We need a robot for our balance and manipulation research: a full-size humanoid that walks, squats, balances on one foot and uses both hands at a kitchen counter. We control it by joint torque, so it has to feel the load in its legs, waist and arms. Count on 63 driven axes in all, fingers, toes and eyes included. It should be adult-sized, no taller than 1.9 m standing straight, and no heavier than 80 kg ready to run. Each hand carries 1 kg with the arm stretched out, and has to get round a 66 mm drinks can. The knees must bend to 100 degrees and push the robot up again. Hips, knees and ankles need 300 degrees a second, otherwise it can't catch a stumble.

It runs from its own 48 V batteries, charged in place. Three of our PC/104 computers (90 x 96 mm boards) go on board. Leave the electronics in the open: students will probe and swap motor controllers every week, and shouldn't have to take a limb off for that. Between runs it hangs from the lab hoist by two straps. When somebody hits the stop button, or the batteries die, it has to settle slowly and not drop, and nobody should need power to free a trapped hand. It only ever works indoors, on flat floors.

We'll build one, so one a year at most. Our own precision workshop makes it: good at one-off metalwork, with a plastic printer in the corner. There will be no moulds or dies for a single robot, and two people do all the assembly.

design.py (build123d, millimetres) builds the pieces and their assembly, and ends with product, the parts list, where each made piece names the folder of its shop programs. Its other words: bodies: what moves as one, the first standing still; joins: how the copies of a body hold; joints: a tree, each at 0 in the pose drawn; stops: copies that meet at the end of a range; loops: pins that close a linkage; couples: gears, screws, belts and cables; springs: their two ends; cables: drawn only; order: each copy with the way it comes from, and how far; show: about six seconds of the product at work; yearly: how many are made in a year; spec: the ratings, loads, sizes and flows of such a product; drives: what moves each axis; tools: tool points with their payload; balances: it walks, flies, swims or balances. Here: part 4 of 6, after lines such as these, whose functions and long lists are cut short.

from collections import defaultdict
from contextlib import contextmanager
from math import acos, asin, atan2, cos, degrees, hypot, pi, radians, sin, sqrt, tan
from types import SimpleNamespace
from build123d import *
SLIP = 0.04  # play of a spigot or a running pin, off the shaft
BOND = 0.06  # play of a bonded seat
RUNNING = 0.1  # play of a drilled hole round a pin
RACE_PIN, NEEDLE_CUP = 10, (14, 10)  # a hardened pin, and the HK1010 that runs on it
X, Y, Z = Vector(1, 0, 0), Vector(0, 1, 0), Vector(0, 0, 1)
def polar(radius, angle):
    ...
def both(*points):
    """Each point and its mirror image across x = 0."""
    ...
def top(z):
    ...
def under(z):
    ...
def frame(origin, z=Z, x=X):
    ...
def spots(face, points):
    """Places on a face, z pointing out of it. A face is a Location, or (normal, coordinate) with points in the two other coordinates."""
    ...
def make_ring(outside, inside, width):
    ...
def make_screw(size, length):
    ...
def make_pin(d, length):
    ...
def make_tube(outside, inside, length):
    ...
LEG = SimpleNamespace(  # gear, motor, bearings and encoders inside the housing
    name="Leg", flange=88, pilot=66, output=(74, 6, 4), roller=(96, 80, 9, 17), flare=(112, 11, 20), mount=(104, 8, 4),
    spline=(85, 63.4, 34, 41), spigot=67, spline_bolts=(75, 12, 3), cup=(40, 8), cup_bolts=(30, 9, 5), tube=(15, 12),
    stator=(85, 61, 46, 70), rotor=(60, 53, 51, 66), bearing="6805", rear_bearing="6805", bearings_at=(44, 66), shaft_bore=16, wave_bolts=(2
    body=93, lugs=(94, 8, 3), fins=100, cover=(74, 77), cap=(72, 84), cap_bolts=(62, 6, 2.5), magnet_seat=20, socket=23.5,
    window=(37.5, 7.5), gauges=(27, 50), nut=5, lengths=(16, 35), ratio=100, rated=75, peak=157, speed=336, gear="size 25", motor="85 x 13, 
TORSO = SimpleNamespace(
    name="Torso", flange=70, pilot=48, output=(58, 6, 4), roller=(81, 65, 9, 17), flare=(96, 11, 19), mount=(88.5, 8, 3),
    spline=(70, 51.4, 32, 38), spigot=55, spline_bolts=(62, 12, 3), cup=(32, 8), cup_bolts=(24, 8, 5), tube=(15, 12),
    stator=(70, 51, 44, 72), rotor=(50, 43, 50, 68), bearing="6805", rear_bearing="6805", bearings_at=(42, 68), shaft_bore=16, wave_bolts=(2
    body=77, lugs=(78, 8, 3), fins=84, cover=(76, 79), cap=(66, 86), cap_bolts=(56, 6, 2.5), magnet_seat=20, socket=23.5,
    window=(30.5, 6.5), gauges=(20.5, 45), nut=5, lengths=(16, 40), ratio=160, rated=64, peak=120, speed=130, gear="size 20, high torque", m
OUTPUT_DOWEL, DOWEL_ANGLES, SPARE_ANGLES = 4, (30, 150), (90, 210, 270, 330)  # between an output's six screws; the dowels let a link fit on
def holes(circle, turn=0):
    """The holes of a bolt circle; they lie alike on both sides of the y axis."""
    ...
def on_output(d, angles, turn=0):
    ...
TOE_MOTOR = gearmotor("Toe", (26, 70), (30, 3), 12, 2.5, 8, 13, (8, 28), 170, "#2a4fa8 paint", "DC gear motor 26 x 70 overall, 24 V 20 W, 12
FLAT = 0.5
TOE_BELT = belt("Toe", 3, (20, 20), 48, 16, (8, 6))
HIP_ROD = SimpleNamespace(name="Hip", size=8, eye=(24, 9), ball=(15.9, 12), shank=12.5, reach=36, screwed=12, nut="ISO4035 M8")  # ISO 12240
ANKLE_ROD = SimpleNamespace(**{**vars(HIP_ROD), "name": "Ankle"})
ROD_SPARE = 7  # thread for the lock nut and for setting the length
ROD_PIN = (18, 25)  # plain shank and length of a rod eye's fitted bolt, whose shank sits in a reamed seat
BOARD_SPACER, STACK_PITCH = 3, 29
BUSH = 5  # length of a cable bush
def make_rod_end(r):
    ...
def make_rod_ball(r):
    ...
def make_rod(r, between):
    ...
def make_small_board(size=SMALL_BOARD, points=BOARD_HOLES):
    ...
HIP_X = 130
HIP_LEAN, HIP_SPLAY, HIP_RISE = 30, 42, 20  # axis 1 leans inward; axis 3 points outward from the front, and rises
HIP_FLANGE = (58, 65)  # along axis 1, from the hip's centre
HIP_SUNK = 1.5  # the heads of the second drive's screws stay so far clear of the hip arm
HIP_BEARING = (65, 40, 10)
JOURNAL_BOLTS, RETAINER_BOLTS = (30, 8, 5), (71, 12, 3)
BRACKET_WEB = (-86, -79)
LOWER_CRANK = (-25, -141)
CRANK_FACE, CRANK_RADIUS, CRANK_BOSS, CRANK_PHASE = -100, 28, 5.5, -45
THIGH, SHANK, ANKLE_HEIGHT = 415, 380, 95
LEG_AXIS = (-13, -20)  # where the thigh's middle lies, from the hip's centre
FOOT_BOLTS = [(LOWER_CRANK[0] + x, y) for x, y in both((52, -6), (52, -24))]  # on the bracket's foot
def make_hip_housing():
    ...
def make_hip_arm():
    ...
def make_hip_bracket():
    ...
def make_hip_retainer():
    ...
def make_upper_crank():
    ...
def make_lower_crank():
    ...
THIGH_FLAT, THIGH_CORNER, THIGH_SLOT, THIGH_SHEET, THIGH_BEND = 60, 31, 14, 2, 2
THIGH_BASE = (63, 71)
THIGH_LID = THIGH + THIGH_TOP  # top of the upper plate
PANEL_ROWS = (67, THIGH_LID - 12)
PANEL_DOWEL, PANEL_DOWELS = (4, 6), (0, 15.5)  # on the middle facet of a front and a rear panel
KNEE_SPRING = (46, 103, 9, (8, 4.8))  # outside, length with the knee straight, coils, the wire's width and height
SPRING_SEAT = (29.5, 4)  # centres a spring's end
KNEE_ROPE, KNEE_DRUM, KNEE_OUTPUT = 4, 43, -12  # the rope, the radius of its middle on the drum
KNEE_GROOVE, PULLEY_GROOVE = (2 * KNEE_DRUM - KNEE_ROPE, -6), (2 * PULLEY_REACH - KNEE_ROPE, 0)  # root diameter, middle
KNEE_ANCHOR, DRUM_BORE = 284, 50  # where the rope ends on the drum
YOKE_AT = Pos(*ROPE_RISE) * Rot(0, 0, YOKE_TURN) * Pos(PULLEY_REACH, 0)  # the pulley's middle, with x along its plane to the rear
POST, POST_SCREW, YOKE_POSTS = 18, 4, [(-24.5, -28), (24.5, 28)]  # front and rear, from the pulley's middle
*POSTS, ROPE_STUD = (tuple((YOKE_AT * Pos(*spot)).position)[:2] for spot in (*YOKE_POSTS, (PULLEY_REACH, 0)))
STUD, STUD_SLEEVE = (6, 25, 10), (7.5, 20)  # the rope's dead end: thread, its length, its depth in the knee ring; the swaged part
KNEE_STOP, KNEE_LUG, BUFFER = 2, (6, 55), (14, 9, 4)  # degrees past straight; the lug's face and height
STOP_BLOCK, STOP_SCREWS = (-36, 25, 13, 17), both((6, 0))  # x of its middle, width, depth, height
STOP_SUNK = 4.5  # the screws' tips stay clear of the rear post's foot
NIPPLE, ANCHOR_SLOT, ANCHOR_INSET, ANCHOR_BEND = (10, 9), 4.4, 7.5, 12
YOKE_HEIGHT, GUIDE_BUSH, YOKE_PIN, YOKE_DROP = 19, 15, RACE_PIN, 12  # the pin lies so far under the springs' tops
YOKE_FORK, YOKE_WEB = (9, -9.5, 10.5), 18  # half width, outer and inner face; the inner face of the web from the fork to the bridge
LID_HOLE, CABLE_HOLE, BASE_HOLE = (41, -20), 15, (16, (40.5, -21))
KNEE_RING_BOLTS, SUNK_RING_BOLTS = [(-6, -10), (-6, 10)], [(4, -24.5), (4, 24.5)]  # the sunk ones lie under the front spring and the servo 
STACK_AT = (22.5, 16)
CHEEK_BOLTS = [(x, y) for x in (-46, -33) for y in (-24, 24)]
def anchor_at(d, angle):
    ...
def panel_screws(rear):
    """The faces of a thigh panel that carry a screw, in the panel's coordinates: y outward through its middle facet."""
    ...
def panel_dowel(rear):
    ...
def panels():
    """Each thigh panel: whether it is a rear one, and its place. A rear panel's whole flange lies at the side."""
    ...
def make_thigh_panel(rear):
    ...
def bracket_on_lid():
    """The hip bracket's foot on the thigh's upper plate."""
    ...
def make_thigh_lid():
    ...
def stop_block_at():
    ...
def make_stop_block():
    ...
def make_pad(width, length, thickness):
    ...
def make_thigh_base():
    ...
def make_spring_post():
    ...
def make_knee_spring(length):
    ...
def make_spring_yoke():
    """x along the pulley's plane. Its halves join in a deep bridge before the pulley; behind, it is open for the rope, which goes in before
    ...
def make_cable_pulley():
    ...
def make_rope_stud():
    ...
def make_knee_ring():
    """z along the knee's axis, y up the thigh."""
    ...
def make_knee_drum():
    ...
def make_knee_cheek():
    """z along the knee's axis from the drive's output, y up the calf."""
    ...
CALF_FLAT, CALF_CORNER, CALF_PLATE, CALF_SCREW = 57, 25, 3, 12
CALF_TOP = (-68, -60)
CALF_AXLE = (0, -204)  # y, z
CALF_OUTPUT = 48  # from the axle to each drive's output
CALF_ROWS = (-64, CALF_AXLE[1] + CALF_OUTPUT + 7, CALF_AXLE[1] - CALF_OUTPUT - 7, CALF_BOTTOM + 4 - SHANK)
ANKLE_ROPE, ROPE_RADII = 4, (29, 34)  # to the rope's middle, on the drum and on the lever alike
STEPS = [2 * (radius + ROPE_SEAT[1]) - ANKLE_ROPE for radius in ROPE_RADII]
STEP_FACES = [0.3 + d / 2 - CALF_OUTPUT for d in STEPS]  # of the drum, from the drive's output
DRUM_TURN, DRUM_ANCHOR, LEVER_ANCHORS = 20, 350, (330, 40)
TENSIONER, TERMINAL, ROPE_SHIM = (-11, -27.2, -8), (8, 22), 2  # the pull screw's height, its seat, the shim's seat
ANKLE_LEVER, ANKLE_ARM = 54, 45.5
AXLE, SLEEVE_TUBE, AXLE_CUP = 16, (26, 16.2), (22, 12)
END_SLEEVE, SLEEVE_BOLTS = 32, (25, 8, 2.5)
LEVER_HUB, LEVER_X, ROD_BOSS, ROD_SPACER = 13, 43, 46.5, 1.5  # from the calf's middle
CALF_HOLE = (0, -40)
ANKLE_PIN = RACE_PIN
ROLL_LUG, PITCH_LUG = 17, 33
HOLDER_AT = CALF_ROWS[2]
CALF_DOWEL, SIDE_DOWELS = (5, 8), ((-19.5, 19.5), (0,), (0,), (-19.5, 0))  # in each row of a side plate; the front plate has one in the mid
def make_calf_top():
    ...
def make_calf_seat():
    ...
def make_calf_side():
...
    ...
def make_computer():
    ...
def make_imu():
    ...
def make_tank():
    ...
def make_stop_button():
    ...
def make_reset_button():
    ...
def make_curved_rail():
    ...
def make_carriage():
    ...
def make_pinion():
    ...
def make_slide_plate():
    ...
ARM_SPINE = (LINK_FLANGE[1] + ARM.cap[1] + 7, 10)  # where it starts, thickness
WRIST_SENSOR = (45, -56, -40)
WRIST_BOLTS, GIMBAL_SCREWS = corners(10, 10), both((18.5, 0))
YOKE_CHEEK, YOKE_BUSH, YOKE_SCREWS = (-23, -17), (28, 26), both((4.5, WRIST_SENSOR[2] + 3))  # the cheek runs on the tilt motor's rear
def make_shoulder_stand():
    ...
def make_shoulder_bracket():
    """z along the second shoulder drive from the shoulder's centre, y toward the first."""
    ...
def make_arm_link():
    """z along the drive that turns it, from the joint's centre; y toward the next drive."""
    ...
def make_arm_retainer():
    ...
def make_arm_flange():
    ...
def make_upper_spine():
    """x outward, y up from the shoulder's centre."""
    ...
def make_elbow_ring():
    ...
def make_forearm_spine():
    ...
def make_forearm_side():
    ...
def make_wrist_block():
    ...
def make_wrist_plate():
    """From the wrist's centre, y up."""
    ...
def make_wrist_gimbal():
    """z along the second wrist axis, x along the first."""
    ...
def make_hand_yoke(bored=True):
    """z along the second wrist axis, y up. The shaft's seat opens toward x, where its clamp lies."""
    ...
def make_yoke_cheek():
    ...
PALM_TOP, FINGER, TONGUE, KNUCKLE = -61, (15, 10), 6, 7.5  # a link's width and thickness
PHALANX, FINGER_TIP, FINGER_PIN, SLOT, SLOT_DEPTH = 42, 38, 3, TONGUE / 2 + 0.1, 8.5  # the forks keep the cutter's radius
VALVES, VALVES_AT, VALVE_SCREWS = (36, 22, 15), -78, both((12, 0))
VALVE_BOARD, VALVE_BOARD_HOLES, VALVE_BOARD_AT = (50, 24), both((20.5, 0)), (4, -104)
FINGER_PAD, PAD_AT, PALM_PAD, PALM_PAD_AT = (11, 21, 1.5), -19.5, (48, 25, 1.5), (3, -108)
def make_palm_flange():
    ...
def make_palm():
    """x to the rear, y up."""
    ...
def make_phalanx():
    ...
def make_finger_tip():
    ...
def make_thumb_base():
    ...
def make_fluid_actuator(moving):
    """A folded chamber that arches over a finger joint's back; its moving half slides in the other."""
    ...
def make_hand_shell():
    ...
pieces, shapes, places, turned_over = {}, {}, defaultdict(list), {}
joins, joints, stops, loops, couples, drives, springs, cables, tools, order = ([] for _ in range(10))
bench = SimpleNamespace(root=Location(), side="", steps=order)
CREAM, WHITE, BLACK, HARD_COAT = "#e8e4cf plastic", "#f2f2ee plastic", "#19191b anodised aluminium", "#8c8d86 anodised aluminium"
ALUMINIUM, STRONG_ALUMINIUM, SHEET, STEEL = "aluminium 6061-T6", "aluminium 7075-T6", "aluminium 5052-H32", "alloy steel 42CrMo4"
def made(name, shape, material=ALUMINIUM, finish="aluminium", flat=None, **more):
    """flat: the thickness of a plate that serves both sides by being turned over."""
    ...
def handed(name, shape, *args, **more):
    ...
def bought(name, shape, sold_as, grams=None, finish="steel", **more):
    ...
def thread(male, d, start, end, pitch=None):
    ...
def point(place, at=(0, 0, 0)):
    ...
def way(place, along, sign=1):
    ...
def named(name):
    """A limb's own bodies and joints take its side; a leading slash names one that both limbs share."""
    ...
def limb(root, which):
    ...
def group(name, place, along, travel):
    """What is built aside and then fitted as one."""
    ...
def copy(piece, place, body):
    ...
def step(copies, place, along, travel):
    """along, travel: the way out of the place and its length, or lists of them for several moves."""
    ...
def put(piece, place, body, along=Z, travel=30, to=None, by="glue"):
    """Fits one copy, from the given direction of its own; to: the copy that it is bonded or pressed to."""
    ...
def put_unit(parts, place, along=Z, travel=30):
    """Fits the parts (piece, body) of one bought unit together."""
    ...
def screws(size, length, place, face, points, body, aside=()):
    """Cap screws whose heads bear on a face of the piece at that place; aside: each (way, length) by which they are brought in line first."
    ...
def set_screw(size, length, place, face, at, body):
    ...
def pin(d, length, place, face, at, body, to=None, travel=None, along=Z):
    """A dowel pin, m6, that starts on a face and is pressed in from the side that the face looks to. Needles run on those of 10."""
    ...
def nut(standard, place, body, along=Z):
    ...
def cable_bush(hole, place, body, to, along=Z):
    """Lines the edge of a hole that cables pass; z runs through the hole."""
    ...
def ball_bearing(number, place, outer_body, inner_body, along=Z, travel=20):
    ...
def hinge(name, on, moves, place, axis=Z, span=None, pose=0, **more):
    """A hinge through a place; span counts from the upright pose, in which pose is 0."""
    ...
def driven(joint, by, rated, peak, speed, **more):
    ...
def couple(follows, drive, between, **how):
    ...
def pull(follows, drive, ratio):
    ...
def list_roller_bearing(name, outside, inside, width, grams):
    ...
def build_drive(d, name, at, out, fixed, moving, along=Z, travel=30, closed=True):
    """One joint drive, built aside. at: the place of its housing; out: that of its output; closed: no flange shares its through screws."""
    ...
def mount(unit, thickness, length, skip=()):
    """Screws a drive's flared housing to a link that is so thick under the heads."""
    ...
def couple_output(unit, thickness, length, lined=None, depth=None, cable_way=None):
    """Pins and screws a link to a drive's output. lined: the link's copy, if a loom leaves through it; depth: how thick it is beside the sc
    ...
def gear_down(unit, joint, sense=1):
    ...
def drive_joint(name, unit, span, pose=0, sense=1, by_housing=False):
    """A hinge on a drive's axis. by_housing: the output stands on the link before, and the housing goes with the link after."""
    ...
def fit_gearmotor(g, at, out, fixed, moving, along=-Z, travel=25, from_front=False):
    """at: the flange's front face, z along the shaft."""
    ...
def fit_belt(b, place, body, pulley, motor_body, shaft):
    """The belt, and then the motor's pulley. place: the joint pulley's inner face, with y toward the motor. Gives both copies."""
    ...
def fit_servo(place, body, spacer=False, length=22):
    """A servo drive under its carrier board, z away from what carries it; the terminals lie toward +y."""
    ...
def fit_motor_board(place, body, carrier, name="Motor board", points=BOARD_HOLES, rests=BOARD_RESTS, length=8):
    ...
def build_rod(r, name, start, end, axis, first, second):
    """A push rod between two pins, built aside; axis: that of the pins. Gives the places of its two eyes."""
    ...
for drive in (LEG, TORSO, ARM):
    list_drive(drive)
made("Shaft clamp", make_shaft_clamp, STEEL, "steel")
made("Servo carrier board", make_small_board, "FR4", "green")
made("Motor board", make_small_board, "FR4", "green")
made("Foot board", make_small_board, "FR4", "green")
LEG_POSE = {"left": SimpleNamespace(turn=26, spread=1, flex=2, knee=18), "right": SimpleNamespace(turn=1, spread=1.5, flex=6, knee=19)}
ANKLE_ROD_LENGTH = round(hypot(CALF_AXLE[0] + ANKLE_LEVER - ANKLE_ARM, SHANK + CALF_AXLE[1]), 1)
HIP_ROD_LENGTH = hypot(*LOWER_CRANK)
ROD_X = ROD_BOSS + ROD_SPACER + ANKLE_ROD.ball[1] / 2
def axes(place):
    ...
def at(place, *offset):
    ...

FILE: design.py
def leg_frames(pose):
    """The links of a leg, from the middle between the hips."""
    f = SimpleNamespace()
    centre, first = Vector(HIP_X, 0, 0), Vector(-sin(radians(HIP_LEAN)), 0, cos(radians(HIP_LEAN)))
    skew = Rot(0, 0, HIP_SPLAY) * Rot(90 - HIP_RISE, 0, 0)
    hip = Pos(centre) * Rot(0, -pose.spread, 0) * Rot(0, 0, pose.turn) * Rot(-pose.flex, 0, 0)
    f.bracket = hip * skew
    (third, second), (third0, second0) = ((z, z.cross(first).normalized()) for z in (axes(f.bracket)[2], axes(skew)[2]))
    turn_in = lambda place, v: degrees(atan2(v.dot(axes(place)[1]), v.dot(axes(place)[0]))) % 360
    f.angles = (degrees(asin(second0.cross(second).dot(first))), first.get_angle(-third) - first.get_angle(-third0), turn_in(f.bracket, second) - turn_in(skew, second0))
    f.seat = frame(centre + first * HIP_FLANGE[1], first, Y)
    f.housing = frame(centre, second, first.cross(second))
    f.first_out = frame(f.seat.position, first, second.cross(first))
    f.arm = frame(centre, second, second.cross(third))
    f.crank = frame(centre, third, second) * Rot(0, 0, CRANK_PHASE)
    f.lower_crank = Pos(at(f.bracket, *LOWER_CRANK) - centre) * f.crank
    f.thigh = hip * Pos(*LEG_AXIS, -THIGH)
    f.calf = f.thigh * Rot(pose.knee, 0, 0)
    f.ankle = f.calf * Pos(0, 0, -SHANK)
    up = [v.Z for v in axes(f.calf)]
    f.roll, f.pitch = degrees(atan2(up[0], up[2])), degrees(asin(up[1]))
    f.cross = f.ankle * Rot(0, f.roll, 0)
    f.fork = f.cross * Rot(-f.pitch, 0, 0)
    f.foot = f.fork * Pos(0, 0, -ANKLE_HEIGHT)
    return f


LEGS = {which: leg_frames(pose) for which, pose in LEG_POSE.items()}
PELVIS = Pos(0, 0, -min(f.foot.position.Z for f in LEGS.values()))
KNEE_TRAVEL = radians(1) * KNEE_DRUM / 2  # of the yoke, for each degree of the knee
KNEE_SPRING_DRAWN = KNEE_SPRING[1] - KNEE_TRAVEL * LEG_POSE["left"].knee

# ---------------------------------------------------------------- Legs
made("Hip housing", make_hip_housing, STRONG_ALUMINIUM)
made("Hip arm", make_hip_arm, STRONG_ALUMINIUM)
handed("hip bracket", make_hip_bracket, STRONG_ALUMINIUM)
made("Hip retainer", make_hip_retainer, STRONG_ALUMINIUM)
made("Upper crank", make_upper_crank, STRONG_ALUMINIUM)
made("Lower crank", make_lower_crank, STRONG_ALUMINIUM)
turned_over["Lower crank"] = Rot(0, 0, 180)
list_roller_bearing("Hip", *HIP_BEARING, 160)
for rod, between in ((HIP_ROD, HIP_ROD_LENGTH), (ANKLE_ROD, ANKLE_ROD_LENGTH)):
    length, sold_as = between - 2 * (rod.reach - rod.screwed), f"rod end M{rod.size}, female, ISO 12240-4"
    made(f"{rod.name} rod", lambda r=rod, b=between: make_rod(r, b), STEEL, "steel",
         threads=[thread(True, rod.size, (0, 0, a), (0, 0, b)) for a, b in ((0, rod.screwed + ROD_SPARE), (length, length - rod.screwed - ROD_SPARE))])
    bought(f"{rod.name} rod end", lambda r=rod: make_rod_end(r), sold_as, finish="#c01818 paint" if rod is HIP_ROD else "steel",
           threads=[thread(False, rod.size, (0, rod.reach, 0), (0, rod.reach - rod.screwed - 3, 0))])
    bought(f"{rod.name} rod ball", lambda r=rod: make_rod_ball(r), sold_as)
handed("thigh lid", make_thigh_lid)
handed("thigh base", make_thigh_base)
made("Front thigh panel", lambda: make_thigh_panel(False), SHEET, "#a39c8c anodised aluminium")
made("Rear thigh panel", lambda: make_thigh_panel(True), SHEET, "#a39c8c anodised aluminium", flat=sum(PANEL_ROWS))
made("Spring post", make_spring_post, STRONG_ALUMINIUM)
bought("Knee spring", lambda: make_knee_spring(KNEE_SPRING_DRAWN), "long-stroke compression spring 46 x 114, flat wire 8 x 4.8 SiCr, ground and peened, 40 N/mm, 50 solid", 360, "#16256e paint")
bought("Spring seat", lambda: make_ring(SPRING_SEAT[0], POST + RUNNING, SPRING_SEAT[1]), "nylon spacer ring 18 x 29.5 x 4", finish=CREAM, material="PA6")
made("Stop block", make_stop_block, STRONG_ALUMINIUM)
bought("Knee buffer", lambda: make_pad(*BUFFER), "polyurethane buffer 14 x 9 x 4, 95 Shore A", finish="black rubber", material="TPU")
handed("spring yoke", make_spring_yoke, STRONG_ALUMINIUM)
bought("Guide bush", lambda: make_ring(POST + 2, POST + RUNNING, GUIDE_BUSH), f"polymer plain bearing 18 x 20 x {GUIDE_BUSH}", finish=CREAM, material="PA6")
bought("Rope stud", make_rope_stud, "swaged stud M6 for wire rope 4, A4-80", threads=[thread(True, STUD[0], (0, 0, 0), (0, 0, STUD[1]))])
bought("Rope nipple", lambda: make_pin(*NIPPLE), "swaged stainless barrel nipple 10 x 9, proof-loaded to 8 kN")
bought("Rope terminal", make_rope_terminal, "swaged terminal for wire rope 4, tapped M5", threads=[thread(False, 5, (0, 0, 0), (0, 0, 10))])
bought("Rope shim", make_rope_shim, "pack of slotted shims 5 x 8; a leaf is drawn out sideways to take up the ropes")
made("Cable pulley", make_cable_pulley, STRONG_ALUMINIUM, HARD_COAT)
made("Knee ring", make_knee_ring, STRONG_ALUMINIUM)
handed("knee drum", make_knee_drum, STRONG_ALUMINIUM)
made("Knee cheek", make_knee_cheek, STRONG_ALUMINIUM)
made("Calf top", make_calf_top, flat=8)
made("Calf seat", make_calf_seat)
made("Calf side", make_calf_side, flat=CALF_PLATE, finish="#a39c8c anodised aluminium")
made("Calf front", make_calf_front, finish="#a39c8c anodised aluminium")
made("Calf rear", make_calf_rear, finish="#a39c8c anodised aluminium")
made("Shin holder", make_shin_holder, "PA12", WHITE)
handed("ankle drum", make_ankle_drum, STRONG_ALUMINIUM, HARD_COAT)
handed("ankle lever", make_ankle_lever, STRONG_ALUMINIUM, HARD_COAT)
made("Calf axle", make_calf_axle, "hardened shaft steel", "steel")
made("Middle sleeve", make_middle_sleeve)
made("End sleeve", make_end_sleeve)
bought("Axle cup", lambda: make_ring(AXLE_CUP[0], AXLE + SLIP, AXLE_CUP[1]), "drawn cup needle roller bearing HK1612", 11)
bought("Axle washer", lambda: make_tube(19, 5.3, 1.5), "large washer 5.3 x 19 x 1.5")
made("Calf fork", make_calf_fork, STRONG_ALUMINIUM)
made("Ankle cross", make_ankle_cross, STEEL, "steel")
bought("Needle cup", lambda: make_ring(NEEDLE_CUP[0], ANKLE_PIN + SLIP, NEEDLE_CUP[1]), "drawn cup needle roller bearing HK1010", 4)
bought("Rod spacer", lambda: make_tube(11, 8.1, ROD_SPACER), "rod end spacer ring 8 x 11 x 1.5")
bought("Rod pin", lambda: make_screw(HIP_ROD.size, ROD_PIN[1]), f"fitted socket bolt M8 x {ROD_PIN[1]}, ground shank 8 h6 x {ROD_PIN[0]}, 12.9",
       threads=[thread(True, HIP_ROD.size, (0, 0, -ROD_PIN[0] - 0.5), (0, 0, -ROD_PIN[1]))])
made("Foot fork", make_foot_fork, STRONG_ALUMINIUM)
bought("Ankle force sensor", lambda: make_force_sensor(ANKLE_SENSOR[0], 34, 20, SENSOR_TOP_BOLTS, SOLE_BOLTS, 5), "six-axis force sensor 2000 N, 100 Nm, 24 V, CAN", 400, "aluminium",
       threads=[*(thread(False, 5, (*p, 34), (*p, 24)) for p in SENSOR_TOP_BOLTS), *(thread(False, 5, (*p, 0), (*p, 10)) for p in SOLE_BOLTS)])
handed("sole", make_sole)
made("Heel", make_heel)
made("Heel spring", make_heel_spring, "spring steel", "steel")
bought("Sole load cell", make_load_cell, "button load cell 1250 N, 20 mV/V", 6, "black")
made("Cell ring", make_cell_ring, "stainless steel 304", "steel")
handed("big toe", lambda: make_toe(*BIG_TOE))
handed("outer toe", lambda: make_toe(*OUTER_TOE))
made("Toe motor plate", make_toe_motor_plate, flat=5)
made("Toe spacer", make_toe_spacer)
made("Toe stay", make_toe_stay)
bought("Toe bush", lambda: make_ring(*TOE_BUSH), "polymer plain bearing 6 x 7 x 5, 80 MPa", finish=CREAM, material="PA6")
for toe, sizes in TOE_SHAFTS.items():
    made(f"{toe.capitalize()} shaft", lambda sizes=sizes: make_toe_shaft(*sizes), "hardened shaft steel", "steel")
made("Toe block", make_toe_block, "brass C360", "brass", flat=6)
bought("Cardan yoke", make_cardan_yoke, "miniature cardan joint 13 x 22, bore 6, with set screws", 4)
bought("Cardan cross", make_cardan_cross, "miniature cardan joint 13 x 22, bore 6, with set screws", 1)
made("Foot tray", make_foot_tray, SHEET)

SIDEWAYS = frame((0, 0, 0), X, Y)  # a flat piece that stands along the leg: its x to the rear, its y up
FACING = frame((0, 0, 0), -Y, X)  # one that faces the front


def fit_load_cell(place, cell, body, turn=0):
    put("Sole load cell", place * Pos(*cell), body, -Z, 10)
    face = CELL_RIM - CELL_RING[2]
    put("Cell ring", place * Pos(*cell, face) * Rot(0, 0, turn), body, -Z, 10)
    screws(2, 5, place, under(face), cell_screws(cell, turn), body)

def build_foot(f):
    foot, (x, y, z) = f.foot, TOE_HINGE
    sole = put("sole", foot, "foot")
    for cell, turn in zip(SOLE_CELLS, CELL_TURNS):
        fit_load_cell(foot, cell, "foot", turn)
    put("Ankle force sensor", foot * Pos(0, 0, ANKLE_SENSOR[1]), "foot")
    screws(5, 12, foot, under(19), SOLE_BOLTS, "foot")
    spring = put("Heel spring", foot * Pos(*HEEL_SPRING, HEEL_ROOF - 9), "foot", -Z)
    put("Heel", foot, "heel", -Z)
    fit_load_cell(foot, HEEL_CELL, "heel")
    pin(4, 90, foot, (X, -46), HEEL_HINGE, "foot", sole)
    hinge("heel", "foot", "heel", foot * Pos(0, *HEEL_HINGE), X, (-HEEL_GIVE, 0), holds_by="load", after={named("knee"): 60})  # it drops once the foot is off the floor
    springs.append({"copy": spring, "from": [named("heel"), point(foot, (*HEEL_SPRING, HEEL_ROOF - 9))], "to": [named("foot"), point(foot, (*HEEL_SPRING, HEEL_ROOF + 4))]})

    plate = foot * Pos(TOE_PLATE_X, 0, 0) * SIDEWAYS
    motor = plate * Pos(*toe_motor_at(), 5) * Rot(0, 0, TOE_MOTOR_RISE) * Rot(180, 0, 90)
    with group("toe drive", foot, Z, 40):
        holder = put("Toe motor plate", plate, "foot")
        put("Toe bush", plate * Pos(y, z), "foot", to=holder, by="press")
        case, shaft = fit_gearmotor(TOE_MOTOR, motor, motor, "foot", "toe motor")
    screws(3, 8, foot, under(PAD[0] + 3.2), [(TOE_PLATE_X + 2.5, s) for s in TOE_PLATE_SCREWS], "foot")
    for block in toe_block_places():
        put("Toe block", foot * block * Pos(-3, 0, 0) * SIDEWAYS, "foot", Y)
        screws(3, 8, foot * block, under(-4.8), [(0, s) for s in TOE_BLOCK_SCREWS], "foot")
    big, outer = foot * Pos(x, y, z), foot * Pos(x, y, z) * Rot(0, 0, TOE_SPLAY)
    yokes = [copy("Cardan yoke", big * frame((0, 0, 0), -X, Z), "big toe"), copy("Cardan yoke", outer * frame((0, 0, 0), X, Y), "outer toe")]
    step([*yokes, copy("Cardan cross", outer * frame((0, 0, 0), X, Y), "cardan cross")], foot, Z, 25)
    for name, place, sizes, yoke, normal in (("big toe", big, BIG_TOE, yokes[0], -X), ("outer toe", outer, OUTER_TOE, yokes[1], X)):
        put(name, place, name, -Y)
        fit_load_cell(place * Pos(0, 0, -z), toe_cell(*sizes), name)
        axle = put(f"{name.capitalize()} shaft", place * frame(normal * 5.2, normal, Y * normal.X), name, travel=TOE_SHAFTS[name][0] + 2, to=yoke, by="press")
        set_screw(4, 4, place, top(7 - FLAT), (sum(sizes[2]) / 2, 0), name)
        hinge(name, "foot", name, place, -X, (0, 40) if normal.X < 0 else None)
        if normal.X < 0:
            wheel = big * frame((TOE_PLATE_X - 0.3 - x, 0, 0), -X, -Y)
            driven_pulley, driven_axle = put("Toe joint pulley", wheel, name, to=axle), axle
    hinge("cardan cross", "big toe", "cardan cross", big, Z)
    loops.append({"between": [named("cardan cross"), named("outer toe")], "at": point(outer, (0, 5, 0)), "axis": way(outer, Y)})
    hinge("toe motor", "foot", "toe motor", motor)
    run = wheel * Rot(0, 0, 90 - TOE_MOTOR_RISE)
    loop, driving = fit_belt(TOE_BELT, run, "foot", motor * Pos(0, 0, 5.3), "toe motor", shaft)
    put("Toe spacer", run * Pos(0, 0, -0.3), "foot")
    outside = run * Pos(0, 0, TOE_SPACER[2] - 0.3)
    for place, number, body, journal in ((outside, "696A", "big toe", driven_axle), (outside * Pos(0, TOE_BELT.between) * Rot(0, 0, 180), "688", "toe motor", shaft)):
        with group(f"{body} stay", place, Z, 15):
            stay = put("Toe stay", place, "foot")
            race, inner = ball_bearing(number, place, "foot", body)
        joins.extend([[race, stay, "press"], [inner, journal, "glue" if journal is shaft else "press"]])
        screws(3, 25, place, top(TOE_STAY[2] - 3), STAY_SCREWS, "foot")
    couple("toe motor", "big toe", (driving, driven_pulley), belt=loop)
    driven("big toe", (case, shaft), 3, 6, 90)

    fork = put("Foot fork", f.fork, "foot")
    screws(5, 12, foot, top(ANKLE_SENSOR[2] + 6), SENSOR_TOP_BOLTS, "foot")
    for s in (1, -1):
        put("Needle cup", f.fork * frame((s * PITCH_LUG, 0, 0), X * s, Y), "foot", to=fork, by="press")
    tray = foot * Pos(0, TRAY_BEND, ANKLE_SENSOR[2] + 6)
    carrier = put("Foot tray", tray, "foot")
    screws(3, 8, foot, top(ANKLE_SENSOR[2] + 6 + TRAY_SHEET), TRAY_SCREWS, "foot")
    f.foot_board = tray * tray_top() * Rot(0, 0, 90)
    fit_motor_board(f.foot_board, "foot", carrier, "Foot board")
    cross = put("Ankle cross", f.cross, "ankle cross")
    for s in (1, -1):
        pin(ANKLE_PIN, 30, f.cross, (X * s, s * (LEVER_X - 30)), (0, 0), "ankle cross", cross)
    return cross


def lever_angle(f, s):
    """The lever's angle at which its rod reaches the foot."""
    low, high = -70, 70
    for _ in range(50):
        angle = (low + high) / 2
        reach = at(f.calf * Pos(0, *CALF_AXLE) * Rot(angle, 0, 0), s * ROD_X, ANKLE_LEVER, 0) - at(f.fork, s * ROD_X, ANKLE_ARM, 0)
        low, high = (low, angle) if reach.length > ANKLE_ROD_LENGTH else (angle, high)
    return angle


def fit_nipple(d, angle, z, place, body, to):
    put("Rope nipple", place * Pos(*anchor_at(d, angle), z), body, -Z, 25, to)


def fit_ankle_drum(unit):
    (height, screw_seat, shim_seat), place, body = TENSIONER, unit.out, unit.moving
    drum = put("ankle drum", place, body, -Z)
    couple_output(unit, 6, 12)
    fit_nipple(STEPS[0], DRUM_ANCHOR, STEP_FACES[0], place, body, drum)
    for piece, y in (("Rope shim", shim_seat), ("Rope terminal", shim_seat + ROPE_SHIM)):
        put(piece, place * frame((0, y, height), Y, -X), body, -Y, 20)
    screws(5, 30, place, (-Y, screw_seat), [(0, height)], body)


def fasten_row(calf, normal, row, to, screwed=True):
    """The dowels and screws by which a plate of the calf holds one of its cross pieces."""
    z, outside = CALF_ROWS[row], CALF_FLAT + CALF_PLATE
    for u in SIDE_DOWELS[row] if normal.X else (0,):
        pin(*CALF_DOWEL, calf, (normal, (outside - CALF_DOWEL[1]) * sum(normal)), (u, z), "calf", to)
    if screwed:
        screws(4, 8, calf, (normal, outside * sum(normal)), both((CALF_SCREW, z)), "calf")


def build_calf(f):
    calf, axle, units, levers, seats = f.calf, f.calf * Pos(0, *CALF_AXLE), {}, {}, []
    put("Calf front", calf * Pos(0, -CALF_FLAT, 0) * FACING, "calf")
    for s, name in ((1, "outer"), (-1, "inner")):
        place = calf * frame((0, 0, CALF_AXLE[1] + s * CALF_OUTPUT), Z * s, -X * s)
        with group(f"{name} ankle unit", calf, Y, 130):
            seats.append(put("Calf seat", place, "calf"))
            units[s] = build_drive(LEG, f"{name} ankle", place, place * Rot(0, 0, -s * lever_angle(f, s) - DRUM_TURN), "calf", f"{name} ankle drum")
            mount(units[s], 8, 14)
            fit_ankle_drum(units[s])
        fasten_row(calf, -Y, len(seats), seats[-1], CALF_ROWS[len(seats)] != HOLDER_AT)
    with group("calf top", calf, Z, 30):
        lid = put("Calf top", calf * Pos(0, 0, CALF_TOP[0]), "calf")
        cable_bush(CABLE_HOLE, calf * Pos(*CALF_HOLE, CALF_TOP[1] - BUSH), "calf", lid)
        f.cheek = put("Knee cheek", calf * Pos(KNEE_OUTPUT, 0, 0) * SIDEWAYS, "calf", Y)
        screws(5, 16, calf, under(CALF_TOP[0]), CHEEK_BOLTS, "calf")
    fasten_row(calf, -Y, 0, lid)
    with group("calf fork", calf, Y, 130):
        fork = put("Calf fork", f.ankle, "calf")
        for s in (1, -1):
            put("Needle cup", f.ankle * frame((0, s * ROLL_LUG, 0), Y * s, X), "calf", to=fork, by="press")
    fasten_row(calf, -Y, 3, fork)
    with group("ankle levers", calf, Y, 130):
        put("Calf axle", axle * SIDEWAYS, "calf")
        put("Middle sleeve", axle * Pos(0.2 - LEVER_HUB, 0, 0) * SIDEWAYS, "calf", travel=100)
        for s, name in ((1, "outer"), (-1, "inner")):
            body = f"{name} ankle lever"
            place = levers[s] = axle * Rot(lever_angle(f, s), 0, 0) * frame((0, 0, 0), X * s, -Z * s)
            with group(body, place, Z, 55):
                lever = put("ankle lever", place, body)
                for z, along in ((LEVER_HUB, -Z), (LEVER_X - AXLE_CUP[1], Z)):
                    put("Axle cup", place * Pos(0, 0, z), body, along, to=lever, by="press")
                for d, angle, z in zip(STEPS, LEVER_ANCHORS, (STEPS[0] / 2, STEPS[1] / 2 + ANKLE_ROPE + 0.3 - NIPPLE[1])):
                    fit_nipple(d, angle, z, place, body, lever)
            put("End sleeve", axle * frame((s * (LEVER_X + 0.2), 0, 0), X * s, Y), "calf")
            hinge(body, "calf", body, axle, X)
            hinge(f"{name} ankle drum", "calf", f"{name} ankle drum", units[s].at)
            pull(f"{name} ankle drum", body, -s)
            gear_down(units[s], f"{name} ankle drum")
    for s in (1, -1):
        side = calf * frame((s * (CALF_FLAT + CALF_PLATE), *CALF_AXLE), X * s, Y)
        put("Calf side", calf * Pos(s * CALF_FLAT - (CALF_PLATE if s < 0 else 0), 0, 0) * SIDEWAYS, "calf", Z * s)
        for row, piece in enumerate((lid, *seats, fork)):
            fasten_row(calf, X * s, row, piece)
        screws(SLEEVE_BOLTS[2], 8, side, top(0), holes(SLEEVE_BOLTS), "calf")
        put("Axle washer", side, "calf", travel=10)
        screws(5, 10, side, top(1.5), [(0, 0)], "calf")
    put("Calf rear", calf * Pos(0, CALF_FLAT + CALF_PLATE, 0) * FACING, "calf", -Z)
    screws(4, 8, calf, (Y, CALF_FLAT + CALF_PLATE), both(*((CALF_SCREW, z) for z in CALF_ROWS[1:3])), "calf")
    holder = calf * Pos(0, -CALF_FLAT - CALF_PLATE, HOLDER_AT) * FACING
    put("Shin holder", holder, "calf")
    screws(4, 10, holder, top(2), both((CALF_SCREW, 0)), "calf")

    with group("foot", f.cross, -Z, 40):
        cross = build_foot(f)
    pin(ANKLE_PIN, 55, f.cross, (Y, -27.5), (0, 0), "ankle cross", cross, 160)
    for s, name in ((1, "outer"), (-1, "inner")):
        lever, rod = f"{name} ankle lever", f"{name} ankle rod"
        upper, lower = levers[s] * Pos(0, ANKLE_LEVER, ROD_X), f.fork * frame((s * ROD_X, ANKLE_ARM, 0), X * s, Y)
        for ball, body in ((upper, lever), (lower, "foot")):
            put("Rod spacer", ball * Pos(0, 0, ROD_BOSS - ROD_X), body, travel=10)
        build_rod(ANKLE_ROD, rod, upper.position, lower.position, axes(upper)[2], (upper, lever), (lower, "foot"))
        for ball, body in ((upper, lever), (lower, "foot")):
            put("Rod pin", ball * Pos(0, 0, ANKLE_ROD.ball[1] / 2), body)
        joints.append({"name": named(rod), "type": "ball", "on": named(lever), "moves": named(rod), "at": point(upper), "axis": way(upper, Z),
                       "range": {"tilt": [-13, 13], "lean": [-13, 13], "turn": [-90, 90]}})
        loops.append({"between": [named(rod), named("foot")], "at": point(lower), "axis": way(lower, Z), "type": "ball"})
    # The whole roll is free between -25 and 40 of pitch; beyond that the controller narrows it
    hinge("ankle roll", "calf", "ankle cross", f.ankle, Y, (-12, 12), f.roll)
    hinge("ankle pitch", "ankle cross", "foot", f.cross, -X, (-50, 60), f.pitch)
    driven("ankle roll", units[1].motor, 2 * LEG.rated, 2 * LEG.peak, LEG.speed, **{"with": named("ankle pitch")})
    driven("ankle pitch", units[-1].motor, 126, 264, 400, **{"with": named("ankle roll")})
    f.ankle_units, f.levers = units, levers


def build_hip_linkage(f):
    f.hip_arm = put("Hip arm", f.arm, "hip arm", -Y)
    put("Upper crank", f.crank, "hip arm", -Z, 15)
    screws(5, 18, f.crank, under(CRANK_FACE + 5.2), holes(JOURNAL_BOLTS), "hip arm")
    for s, name in ((1, "rear hip rod"), (-1, "front hip rod")):
        lower, upper = (crank * Pos(s * CRANK_RADIUS, 0, CRANK_FACE - CRANK_BOSS - HIP_ROD.ball[1] / 2) * Rot(180, 0, 0) for crank in (f.lower_crank, f.crank))
        build_rod(HIP_ROD, name, lower.position, upper.position, axes(upper)[2], (lower, "hip crank"), (upper, "hip arm"))
        for ball, body in ((lower, "hip crank"), (upper, "hip arm")):
            put("Rod pin", ball * Pos(0, 0, HIP_ROD.ball[1] / 2), body)
        hinge(name, "hip crank", name, lower)  # both rod ends are balls, which work here as hinges
        loops.append({"between": [named(name), named("hip arm")], "at": point(upper), "axis": way(upper, Z)})


def build_thigh(f, pose):
    thigh, base = f.thigh, THIGH_BASE[1]
    plate = put("thigh base", thigh * Pos(0, 0, THIGH_BASE[0]), "thigh")
    cable_bush(BASE_HOLE[0], thigh * Pos(*BASE_HOLE[1], THIGH_BASE[0]), "thigh", plate, -Z)
    for post in POSTS:
        put("Spring post", thigh * Pos(*post, base), "thigh")
        screws(POST_SCREW, 12, thigh, under(THIGH_BASE[0] + 4.2), [post], "thigh")
    stop = thigh * Pos(*stop_block_at(), THIGH_BASE[0])
    with group("knee stop", stop, -Z, 25):
        block = put("Stop block", stop, "thigh")
        f.buffer = put("Knee buffer", thigh * Pos(KNEE_OUTPUT - 14 - BUFFER[0] / 2, KNEE_LUG[0] + BUFFER[2], THIGH_BASE[0] - STOP_BLOCK[3] + BUFFER[1] / 2) * FACING, "thigh", to=block)
    screws(5, 20, stop, under(STOP_SUNK - STOP_BLOCK[3]), STOP_SCREWS, "thigh")
    place = thigh * Pos(KNEE_OUTPUT, 0, 0) * SIDEWAYS
    with group("knee", thigh, -Z, 30):
        put("Knee ring", place, "thigh")
        knee = f.knee = build_drive(LEG, "knee", place, place * Rot(0, 0, pose.knee), "thigh", "calf")
        mount(knee, 5.8, 12)
    screws(5, 14, thigh, top(base), KNEE_RING_BOLTS, "thigh")
    screws(5, 10, thigh, top(base - 5.2), SUNK_RING_BOLTS, "thigh")
    with group("rope stud", thigh, Z, 25):  # screwed into the ring and locked while the rope's other end is free
        put("Rope stud", thigh * Pos(*ROPE_STUD, THIGH_BASE[0] - STUD[2]), "thigh")
        nut("ISO4032 M6", thigh * Pos(*ROPE_STUD, base) * Rot(0, 0, 90), "thigh", -Z)
    drum = put("knee drum", knee.out, "calf", -Z, 10)
    yoke_at = f.yoke = thigh * YOKE_AT * Pos(0, 0, base + KNEE_SPRING_DRAWN)
    for post in POSTS:
        put("Spring seat", thigh * Pos(*post, base), "thigh", travel=135, to=plate)
        spring = put("Knee spring", thigh * Pos(*post, base), "thigh", travel=135)
        springs.append({"copy": spring, "from": [named("thigh"), point(thigh, (*post, base))], "to": [named("yoke"), point(thigh, (*post, base + KNEE_SPRING_DRAWN))]})
    with group("yoke", thigh, Z, 90):
        yoke = put("spring yoke", yoke_at, "yoke")
        sheave = yoke_at * frame((0, 0, -YOKE_DROP), Y, X)
        with group("yoke pulley", yoke_at, Z, 70):
            pulley = put("Cable pulley", sheave, "yoke pulley")
            put("Needle cup", sheave * Pos(0, 0, -NEEDLE_CUP[1] / 2), "yoke pulley", to=pulley, by="press")
        pin(YOKE_PIN, 20, yoke_at, (Y, YOKE_FORK[1]), (0, -YOKE_DROP), "yoke", yoke, 70)
        for post in YOKE_POSTS:
            put("Guide bush", yoke_at * Pos(*post, YOKE_HEIGHT - GUIDE_BUSH), "yoke", to=yoke, by="press")
    fit_nipple(KNEE_GROOVE[0], KNEE_ANCHOR, -2 - NIPPLE[1], knee.out, "calf", drum)  # a fixture holds the yoke down meanwhile
    for k in range(4):
        fit_servo(thigh * Pos(*STACK_AT, base + k * STACK_PITCH), "thigh", spacer=k < 3)
    with group("hip bracket", thigh, Z, 30):
        bracket = put("hip bracket", f.bracket, "thigh")
        outer, _ = put_unit([("Hip roller bearing outer", "thigh"), ("Hip roller bearing inner", "hip arm")], f.bracket * Pos(0, 0, BRACKET_WEB[0]), -Z)
        joins.append([outer, bracket, "press"])
        put("Hip retainer", f.bracket * Pos(0, 0, BRACKET_WEB[0] - 3), "thigh", -Z)
        screws(3, 10, f.bracket, under(BRACKET_WEB[0] - 3), holes(RETAINER_BOLTS), "thigh")
        output = BRACKET_WEB[1] - LEG.flare[1]
        third = f.third = build_drive(LEG, "hip 3", f.bracket * Pos(*LOWER_CRANK, output), f.lower_crank * Pos(0, 0, output) * Rot(0, 0, 90), "thigh", "hip crank", travel=70)
        mount(third, 7, 12, skip=(3, 4))
        couple_output(third, 5.8, 12, put("Lower crank", f.lower_crank, "hip crank", -Z), 10)
        build_hip_linkage(f)
        lid = put("thigh lid", thigh, "thigh", -Z)
        cable_bush(CABLE_HOLE, thigh * Pos(*LID_HOLE, THIGH_LID - 16), "thigh", lid, -Z)
        screws(5, 18, thigh * bracket_on_lid(), under(-10.8), FOOT_BOLTS, "thigh")
    for rear, panel in panels():
        put("Rear thigh panel" if rear else "Front thigh panel", thigh * panel, "thigh", Y)
        for z in PANEL_ROWS:
            end = lid if at(panel, 0, 0, z).Z > sum(PANEL_ROWS) / 2 else plate
            pin(*PANEL_DOWEL, thigh * panel, panel_dowel(rear) * Pos(0, 0, THIGH_SHEET - PANEL_DOWEL[1]), (0, -z), "thigh", end)
        for face in panel_screws(rear):
            screws(4, 8, thigh * panel, face * Pos(0, 0, THIGH_SHEET), [(0, -z) for z in PANEL_ROWS], "thigh")
    drive_joint("knee", knee, (-KNEE_STOP, 110), pose.knee)
    joints.append({"name": named("yoke"), "type": "slide", "on": named("thigh"), "moves": named("yoke"), "at": point(yoke_at), "axis": way(thigh, -Z),
                   "range": [round(KNEE_TRAVEL * (v - pose.knee), 2) for v in (-KNEE_STOP, 110)]})
    pull("yoke", "knee", round(KNEE_TRAVEL, 4))
    hinge("yoke pulley", "yoke", "yoke pulley", yoke_at * Pos(0, 0, -YOKE_DROP), Y)


def build_leg(f, pose):
    put("Hip housing", f.housing, "hip housing", -Y)
    couple_output(f.first, HIP_FLANGE[1] - HIP_FLANGE[0], 14)
    screws(4, 14, f.first_out, under(HIP_FLANGE[0] - HIP_FLANGE[1]), on_output(LEG, SPARE_ANGLES), "hip housing")
    second = f.second = build_drive(LEG, "hip 2", f.housing * Rot(0, 0, 180), f.arm, "hip housing", "hip arm", [Z, Y], [11.2, 120])
    mount(second, 7 - HIP_SUNK, 12)
    with group("leg", f.arm, -Z, 25):
        build_thigh(f, pose)
        with group("calf", f.calf, [-X, -Z], [2, 60]):
            build_calf(f)
        couple_output(f.knee, 24, 30, f.cheek)
        stops.append({"joint": named("knee"), "at": -KNEE_STOP - pose.knee, "between": [f.cheek, f.buffer]})
    couple_output(second, 10, 16, f.hip_arm)
    # The ranges are those of the skewed axes. They give the leg's yaw of -50 to 60, its pitch of -25 to 70 and 55 outward;
    # inward it stops at 23, because the bracket meets the pelvis
    drive_joint("hip 1", f.first, (-50, 60), f.angles[0])
    drive_joint("hip 2", second, (-19, 80), f.angles[1])
    hinge("hip 3", "hip arm", "thigh", f.bracket, -Z, (-45, 70), f.angles[2])
    hinge("hip crank", "thigh", "hip crank", f.third.at)
    gear_down(f.third, "hip crank")
    driven("hip 3", f.third.motor, LEG.rated, LEG.peak, LEG.speed)


# ---------------------------------------------------------------- Pelvis, waist and chest
TORSO_YAW = 8
WAIST = PELVIS * Pos(0, 0, WAIST_AXIS)
CHEST = WAIST * Pos(0, 0, CRADLE_TOP[1] + TORSO.flare[1] - 8) * Rot(0, 0, TORSO_YAW)
BACKING = frame((0, 0, 0), Y, -X)  # a flat piece that faces the rear
SIDES = ("left", "right")

made("Pelvis plate", make_pelvis_plate)
made("Hip seat", make_hip_seat)
made("Pelvis bridge", make_pelvis_bridge)
made("Waist column", make_waist_column)
made("Waist base", make_waist_base)
made("Driven upright", lambda: make_waist_upright(True), STRONG_ALUMINIUM)
made("Bearing upright", lambda: make_waist_upright(False), STRONG_ALUMINIUM)
made("Waist drum", make_waist_drum)
made("Waist ring", make_waist_ring, STRONG_ALUMINIUM)
made("Waist cradle", make_waist_cradle, STRONG_ALUMINIUM)
made("Waist cheek", make_waist_cheek, STRONG_ALUMINIUM)
made("Chest floor", make_chest_floor, finish=BLACK)
made("Chest shelf", make_chest_shelf)
made("Chest front", make_chest_front, finish=BLACK)
made("Chest rear", make_chest_rear, finish=BLACK)
made("Chest side", make_chest_side, finish=BLACK, flat=CHEST_WALL)
made("Front post", lambda: make_chest_post(FRONT_POST))
made("Rear post", lambda: make_chest_post(REAR_POST))
made("Neck post", make_neck_post)
made("Yoke plate", make_yoke_plate)
made("Shoulder cover", make_shoulder_cover, SHEET, "white paint")
bought("Eye bolt", make_eye_bolt, "lifting eye bolt DIN 580 M8", threads=[thread(True, 8, (0, 0, 0), (0, 0, -13))])
bought("Battery", lambda: make_block(BATTERY, BATTERY_SCREWS, 5), "lithium-ion battery 48 V 7 Ah, 60 A, with protection and thermistor", 2000, "black plastic",
       threads=[thread(False, 5, (*p, 0), (*p, 10)) for p in BATTERY_SCREWS])
bought("Power unit", lambda: make_block(POWER_UNIT, POWER_SCREWS, 4), "fuse and distribution box 58 V: 100 A main fuse, nine blade fuses, precharge relay with 22 ohm resistor", 200, "black",
       threads=[thread(False, 4, (*p, 0), (*p, 10)) for p in POWER_SCREWS])
bought("Contactor", make_contactor, "sealed DC contactor 100 A, coil 48 V", 190, "black plastic")
bought("Brake contactor", lambda: make_contactor(True), "DC changeover contactor 100 A, break before make, coil 48 V", 220, "black plastic")
bought("Brake resistor", lambda: make_module(RESISTOR, RESISTOR_SCREWS, 3), "aluminium-clad resistor 0.22 ohm 50 W, 1 kJ pulse", 35, "aluminium")
bought("Main switch", make_main_switch, "rotary battery isolator 60 V 100 A, lockable", 110, "#c01818 plastic")
bought("Charge diode", lambda: make_module(DIODE, DIODE_SCREWS, 4), "Schottky diode module SOT-227, 100 V 80 A, insulated base", 30, "black plastic")
bought("Safety relay", lambda: make_module(PANEL_UNIT, PANEL_UNIT_SCREWS, 3), "two-channel safety relay 48 V, monitored reset, with contacts that close at once and after 0.5 s", 110, "#d8b21c plastic")
bought("Fuse block", lambda: make_module(PANEL_UNIT, PANEL_UNIT_SCREWS, 3), "covered block of fourteen mini blade fuses 32 V, on two rails", 80, "black plastic")
for volts in (24, 12):
    bought(f"Converter {volts} V", lambda: make_module(CONVERTER, CONVERTER_SCREWS, 3), f"quarter-brick converter 48 V to {volts} V, 150 W", 70, "black")
bought("Supply inlet", make_inlet, "keyed two-pole socket with shrouded female contacts, 60 V 50 A, for the charger and the bench supply", 25, "#c01818 plastic")
bought("Computer", make_computer, "PC/104 computer stack with Ethernet and CAN, 12 V 30 W", 300, "#15301c plastic")
bought("Inertial unit", make_imu, "inertial measurement unit, 5 V", 20, "#d0691e plastic")
bought("Air tank", make_tank, "aluminium air tank 0.1 l, 10 bar", 70, "aluminium", threads=[thread(False, 5, (0, 0, 0), (0, 0, 10))])
bought("Air pump", make_air_pump, "twin-head air pump 24 V 20 W, one head to 4 bar and one to -0.8 bar, with two pressure switches and relief valve", 320, "black",
       threads=[thread(False, 4, (*p, 0), (*p, 10)) for p in PUMP_SCREWS] + [thread(False, 5, (-PUMP[0] / 2, *p), (6 - PUMP[0] / 2, *p)) for p in air_ports()])
for (valve, sizes), sold_as in zip(AIR_VALVES.items(), ("air intake filter M5", "sintered silencer M5", "solenoid valve M5, 24 V 1 W, open without current, with silencer")):
    bought(valve, lambda sizes=sizes: make_air_valve(*sizes), sold_as, round(sizes[0] * sizes[1] / 20), "brass", threads=[thread(True, 5, (0, 0, 0), (0, 0, -5))])
made("Stop bracket", make_stop_bracket, finish=BLACK)
bought("Stop button", make_stop_button, "emergency stop button 22 mm, two channels", 25, "#c01818 plastic", threads=[thread(True, 22, (0, 0, 0), (0, 0, -16), 1)])
bought("Button nut", lambda: make_ring(29, 22, 5), "ring nut M22 x 1", finish="black plastic", material="PA6", threads=[thread(False, 22, (0, 0, 0), (0, 0, 5), 1)])
bought("Reset button", make_reset_button, "push button 16 mm, one closing contact", 8, "#2848a8 plastic", threads=[thread(True, 16, (0, 0, 0), (0, 0, -10), 1)])
bought("Reset nut", lambda: make_ring(20, 16, 4), "ring nut M16 x 1", finish="black plastic", material="PA6", threads=[thread(False, 16, (0, 0, 0), (0, 0, 4), 1)])
SLIDE_UNIT = "curved guide rail with internal rack, long carriage and pinion, module 1"
bought("Curved rail", make_curved_rail, SLIDE_UNIT, 210)
bought("Carriage", make_carriage, SLIDE_UNIT, 180, threads=[thread(False, 4, (*p, SLIDE_PLATE[0] - SHELF[1]), (*p, SLIDE_PLATE[0] - SHELF[1] - 7.5)) for p in CARRIAGE_BOLTS])
bought("Pinion", make_pinion, SLIDE_UNIT, 35)

turned_over["Curved rail"] = turned_over["Carriage"] = Rot(0, 0, 180)
made("Slide plate", make_slide_plate, STRONG_ALUMINIUM, flat=6)
made("Shoulder stand", make_shoulder_stand, STRONG_ALUMINIUM)
rails, torso = {}, SimpleNamespace()


def build_pelvis():
    faces = PELVIS * Pos(0, -PELVIS_DEPTH, 0) * FACING, PELVIS * Pos(0, PELVIS_DEPTH, 0) * BACKING
    put("Pelvis plate", faces[1], "pelvis")
    with group("column", PELVIS, -Y, 130):
        put("Pelvis bridge", PELVIS * Pos(0, 0, PELVIS_TOP), "pelvis")
        put("Waist column", PELVIS, "pelvis")
        screws(5, 16, PELVIS, under(PELVIS_TOP), COLUMN_FOOT_BOLTS, "pelvis")
        unit = PELVIS * Pos(0, PELVIS_IMU, PELVIS_TOP + 8)
        put("Inertial unit", unit, "pelvis")
        screws(3, 20, unit, top(IMU[2]), IMU_SCREWS, "pelvis")
    for side, f in LEGS.items():
        with limb(PELVIS, side), group("hip seat", f.seat, -Z, 100):
            put("Hip seat", f.seat, "/pelvis")
            f.first = build_drive(LEG, "hip 1", f.seat * Rot(0, 0, 180), f.first_out, "/pelvis", "hip housing")
            mount(f.first, 5.8, 12)
    put("Pelvis plate", faces[0], "pelvis")
    for face in faces:
        screws(5, 12, face, top(PELVIS_PLATE), seat_screws(), "pelvis")
        screws(4, 12, face, top(PELVIS_PLATE), [(x, PELVIS_TOP + 4) for x in BRIDGE_SCREWS], "pelvis")
        for s in (1, -1):
            fit_servo(face * Pos(s * PELVIS_SERVO[0], PELVIS_SERVO[1], PELVIS_PLATE) * Rot(0, 0, 90 * s), "pelvis")
    torso.base = put("Waist base", PELVIS * Pos(0, 0, COLUMN_TOP), "pelvis")
    screws(5, 12, PELVIS, top(COLUMN_TOP + 4.8), COLUMN_HEAD_BOLTS, "pelvis")


def build_shelf():
    shelf = put("Chest shelf", CHEST * Pos(0, 0, SHELF[0]), "chest")
    level = CHEST * Pos(0, 0, SHELF[1])
    for hole in LOOM_HOLES:
        cable_bush(LOOM_HOLE, CHEST * Pos(*hole, SHELF[0]), "chest", shelf, -Z)
    pump = CHEST * Pos(*PUMP_AT, SHELF[0]) * Rot(180, 0, 0)
    with group("air pump", pump, Z, 30):
        put("Air pump", pump, "chest")
        for valve, port in zip(AIR_VALVES, spots((-X, -PUMP[0] / 2), air_ports())):
            put(valve, pump * port, "chest", travel=10)
    screws(4, 14, level * Pos(*PUMP_AT), top(0), PUMP_SCREWS, "chest")
    for name, spot, size, length, seat_at, points in (("Contactor", CONTACTORS[0], 4, 10, 4, CONTACTOR_SCREWS), ("Brake contactor", CONTACTORS[1], 4, 10, 4, CONTACTOR_SCREWS),
                                                     ("Brake resistor", RESISTOR_AT, 3, 20, RESISTOR[2], RESISTOR_SCREWS), ("Charge diode", DIODE_AT, 4, 20, DIODE[2], DIODE_SCREWS)):
        place = CHEST * Pos(*spot, SHELF[0]) * Rot(180, 0, 0)
        put(name, place, "chest")
        screws(size, length, place, top(seat_at), points, "chest")
    for spot, volts in zip(both(CONVERTER_AT), (12, 24)):
        place = CHEST * Pos(*spot, SHELF[0]) * Rot(180, 0, 0)
        put(f"Converter {volts} V", place, "chest")
        screws(3, 20, place, top(CONVERTER[2]), CONVERTER_SCREWS, "chest")
    put("Front post", level * Pos(*FRONT_POST[2]), "chest")
    put("Neck post", level, "chest")
    for side in SIDES:
        with limb(level, side):
            put("Rear post", Pos(*REAR_POST[2]), "/chest")
            put("Air tank", Pos(*TANK_AT), "/chest")
            rails[side] = put_unit([("Curved rail", "/chest"), ("Carriage", "slide")], Location())[0]
            screws(4, 14, Location(), top(RAIL[2] - 4.2), [polar(sum(RAIL[:2]) / 2, a) for a in RAIL_SCREWS], "/chest")
            cover = Pos(*COVER_AT) * Rot(0, 0, 180)
            put("Shoulder cover", cover, "/chest")
            screws(3, 8, cover, top(COVER_SHEET), COVER_SCREWS, "/chest")
    screws(5, 16, CHEST, under(SHELF[0]), [*post_screws(FRONT_POST), *both(*post_screws(REAR_POST), TANK_AT)], "chest")
    screws(3, 14, CHEST, under(SHELF[0]), FORK_BOLTS, "chest")
    panel = CHEST * stop_panel()
    with group("stop panel", panel, Z, 45):
        bracket = put("Stop bracket", panel * Pos(0, 0, -STOP_SHEET), "chest")
        cable_bush(STOP_HOLE, panel * Pos(*STOP_HOLE_AT, -STOP_SHEET), "chest", bracket)
        for button, ring, spot, height in (("Stop button", "Button nut", STOP_AT, 5), ("Reset button", "Reset nut", RESET_AT, 4)):
            put(button, panel * Pos(*spot), "chest", travel=40)
            put(ring, panel * Pos(*spot, -STOP_SHEET - height), "chest", -Z, 36)
        for name, spot in PANEL_UNITS.items():
            put(name, panel * Pos(*spot), "chest")
            screws(3, 25, panel * Pos(*spot), top(PANEL_UNIT[2]), PANEL_UNIT_SCREWS, "chest")
    screws(4, 10, panel, top(0), stop_bolts(), "chest")


def build_torso():
    cradle = WAIST * Pos(-WAIST_HALF, 0, 0) * SIDEWAYS
    bearing_side = WAIST * frame((WAIST_HALF, 0, 0), -X, -Y)
    with group("torso", WAIST, Z, 80):
        floor = put("Chest floor", CHEST, "chest")
        yaw = build_drive(TORSO, "torso yaw", CHEST * Pos(0, 0, 8 - TORSO.flare[1]), cradle * frame((0, CRADLE_TOP[1], WAIST_HALF), Y, X), "chest", "waist")
        mount(yaw, 4.8, 12)
        for side in SIDES:
            with limb(CHEST, side):
                put("Battery", Pos(*BATTERY_AT, 8), "/chest")
                screws(5, 10, Pos(*BATTERY_AT), under(5), BATTERY_SCREWS, "/chest")
        for spot in both(COMPUTER_AT):
            put("Computer", CHEST * Pos(*spot, 8), "chest")
            screws(3, 40, CHEST * Pos(*spot, 8), top(PC104_STACK), PC104_HOLES, "chest")
        for hole in FLOOR_HOLES:
            cable_bush(FLOOR_HOLE, CHEST * Pos(*hole), "chest", floor, -Z)
        put("Power unit", CHEST * Pos(*POWER_AT, 8), "chest")
        screws(4, 12, CHEST * Pos(*POWER_AT), under(4), POWER_SCREWS, "chest")
        bed = put("Waist cradle", yaw.out, "waist", -Z)
        couple_output(yaw, CRADLE_TOP[1] - CRADLE_TOP[0], 14)
        with group("pitch unit", cradle, -Y, 100):
            put("Waist ring", cradle, "waist")
            pitch = build_drive(TORSO, "torso pitch", cradle, cradle, "waist", "pelvis")
            mount(pitch, 7, 12)
        screws(4, 14, cradle, under(4), [(x, sum(CRADLE_TOP) / 2) for x in RING_SCREWS], "waist")
        for x in RING_DOWELS:
            pin(4, 14, cradle, under(4 + 14), (x, sum(CRADLE_TOP) / 2), "waist", bed)
        cheek = cradle * Pos(0, 0, 2 * WAIST_HALF - 9)
        journal = put("Waist cheek", cheek, "waist")
        screws(4, 16, cheek, top(8), [(x, sum(CRADLE_TOP) / 2) for x in CHEEK_SCREWS], "waist")
        outer, inner = ball_bearing("6805", cheek * Pos(0, 0, 9), "pelvis", "waist")
        with group("shelf", CHEST, Z, 40):
            build_shelf()
        rows = (4, sum(SHELF) / 2)
        front, rear = CHEST * Pos(0, CHEST_FRONT, 0) * FACING, CHEST * Pos(0, CHEST_REAR, 0) * BACKING
        put("Chest front", front, "chest")
        screws(4, 8, front, top(CHEST_WALL), [*((x, rows[1]) for x in FRONT_SCREWS), *((x, rows[0]) for x in FLOOR_SCREWS)], "chest")
        put("Chest rear", rear, "chest")
        screws(4, 8, rear, top(CHEST_WALL), [(x, z) for x in REAR_SCREWS for z in rows], "chest")
        switch = rear * Pos(*MAIN_SWITCH_AT, CHEST_WALL)
        put("Main switch", switch, "chest")
        screws(3, 30, switch, top(MAIN_SWITCH[2]), MAIN_SWITCH_SCREWS, "chest")
        for side in SIDES:
            with limb(CHEST, side):
                wall = Pos(CHEST_HALF, 0, 0) * SIDEWAYS
                put("Chest side", wall, "/chest")
                screws(4, 8, wall, top(CHEST_WALL), [(y, z) for y in SIDE_SCREWS for z in rows], "/chest")
        inlet = CHEST * frame((-CHEST_HALF - CHEST_WALL, *INLET_AT), -X, Y)
        put("Supply inlet", inlet, "chest")
        screws(3, 16, inlet, top(INLET[2]), INLET_SCREWS, "chest")
        for x, z in both(CHEST_SERVO):
            fit_servo(front * Pos(x, z, CHEST_WALL) * Rot(0, 0, 180), "chest", length=20)
        for x in REAR_SERVOS:
            fit_servo(rear * Pos(x, REAR_SERVO_HEIGHT, CHEST_WALL) * Rot(0, 0, 180), "chest", length=20)
    low = [(y, COLUMN_TOP - WAIST_AXIS + 5) for y in WAIST_SCREWS]
    for name, place in (("Driven upright", cradle), ("Bearing upright", bearing_side)):
        upright = put(name, place, "pelvis", -Z, 10)
        screws(5, 16, place, under(-UPRIGHT), low, "pelvis")
        for y in WAIST_DOWELS:
            pin(5, 16, place, under(16 - UPRIGHT), (y, low[0][1]), "pelvis", torso.base)
        if place is cradle:
            couple_output(pitch, UPRIGHT - 4.2, 12, depth=UPRIGHT)
        drum = place * Pos(0, 0, -UPRIGHT) * Rot(0, 180, 0)
        put("Waist drum", drum, "pelvis", travel=10)
        screws(3, 8, drum, top(3), holes(DRUM_BOLTS), "pelvis")
    joins.extend([[outer, upright, "press"], [inner, journal, "press"]])
    torso.pitch, torso.yaw = pitch, yaw
    drive_joint("torso pitch", pitch, (-15, 45), by_housing=True)
    drive_joint("torso yaw", yaw, (-60, 60), TORSO_YAW, by_housing=True)


# ---------------------------------------------------------------- Arms and hands
ARM_POSE = {"left": SimpleNamespace(flex=3, lift=17, twist=20, elbow=6, turn=35, bend=7, tilt=-10, finger=8, thumb=10),
            "right": SimpleNamespace(flex=-8, lift=12, twist=0, elbow=5, turn=-20, bend=6, tilt=0, finger=8, thumb=10)}
SLIDE_RATIO = (RAIL[0] - 0.3) / PINION - 1  # of the pinion to the carriage
THUMB_REST = 50  # by which the thumb hangs bent from its open end

made("Shoulder bracket", make_shoulder_bracket, STRONG_ALUMINIUM)
made("Arm link", make_arm_link, STRONG_ALUMINIUM)
made("Arm retainer", make_arm_retainer)
made("Arm flange", make_arm_flange)
made("Upper spine", make_upper_spine, finish=BLACK, flat=ARM_SPINE[1])
made("Elbow ring", make_elbow_ring, STRONG_ALUMINIUM)
made("Forearm spine", make_forearm_spine, flat=ARM_SPINE[1])
made("Forearm side", make_forearm_side)
made("Wrist block", make_wrist_block)
made("Wrist plate", make_wrist_plate)
made("Wrist gimbal", make_wrist_gimbal)
made("Hand yoke", make_hand_yoke, STRONG_ALUMINIUM)
made("Yoke cheek", make_yoke_cheek, STRONG_ALUMINIUM)
bought("Yoke bush", lambda: make_ring(YOKE_BUSH[0], YOKE_BUSH[1] + BOND, YOKE_CHEEK[1] - YOKE_CHEEK[0]), "polymer plain bearing 26 x 28 x 6", finish=CREAM, material="PA6")
made("Finger pad", lambda: make_pad(*FINGER_PAD), "rubber NBR", "black rubber")
made("Palm pad", lambda: make_pad(*PALM_PAD), "rubber NBR", "black rubber")
bought("Wrist force sensor", lambda: make_force_sensor(WRIST_SENSOR[0], 16, 10, WRIST_BOLTS, WRIST_BOLTS, 3), "six-axis force sensor 145 N, 5 Nm, 12 V, CAN", 90, "aluminium",
       threads=[thread(False, 3, (*p, a), (*p, b)) for p in WRIST_BOLTS for a, b in ((0, 6), (16, 10))])
made("Palm flange", make_palm_flange)
made("Palm", make_palm, finish=BLACK, flat=FINGER[1])
made("Phalanx", make_phalanx, finish=BLACK)
made("Finger tip", make_finger_tip, finish=BLACK)
made("Thumb base", make_thumb_base, finish=BLACK)
made("Hand shell", make_hand_shell, "PA12", CREAM)
made("Valve board", lambda: make_small_board(VALVE_BOARD, VALVE_BOARD_HOLES), "FR4", "green")
bought("Valve block", lambda: make_module(VALVES, VALVE_SCREWS, 3), "block of 18 micro valves 12 V, 6 bar, venting without current, with pressure sensors", 45, "black plastic")
for half, moving in (("Actuator base", False), ("Actuator chamber", True)):
    bought(half, lambda moving=moving: make_fluid_actuator(moving), "flexible fluid actuator 12, 4 bar, with 12-bit angle sensor", 1, "black plastic")


actuators = defaultdict(list)


def finger_joint(name, piece, root, bend, on, carrier, span, length=14, side=1, own=Location()):
    """A link on its pin, with the fluid actuator over its back. Gives the link's place and copy."""
    place = root * Rot(-bend, 0, 0)
    link = put(piece, place * own, name, -Z if own == Location() else -Y, 15)
    if own == Location():
        put("Finger pad", place * Pos(0, -FINGER[1] / 2, PAD_AT) * FACING, name, travel=5, to=link)
    pin(FINGER_PIN, length, root, (X * side, -side * length / 2 + (0 if length == 14 else 0.5)), (0, 0), on, carrier)
    halves = [copy("Actuator base", root, on), copy("Actuator chamber", place, name)]
    step(halves, root * Rot(-bend / 2, 0, 0), Y, 8)
    joins.extend([[halves[0], carrier, "glue"], [halves[1], link, "glue"]])
    hinge(name, on, name, root, -X, span, bend)
    driven(name, halves, 0.25, 0.27, 180)
    actuators[bench.side].append((on, root))
    return place, link
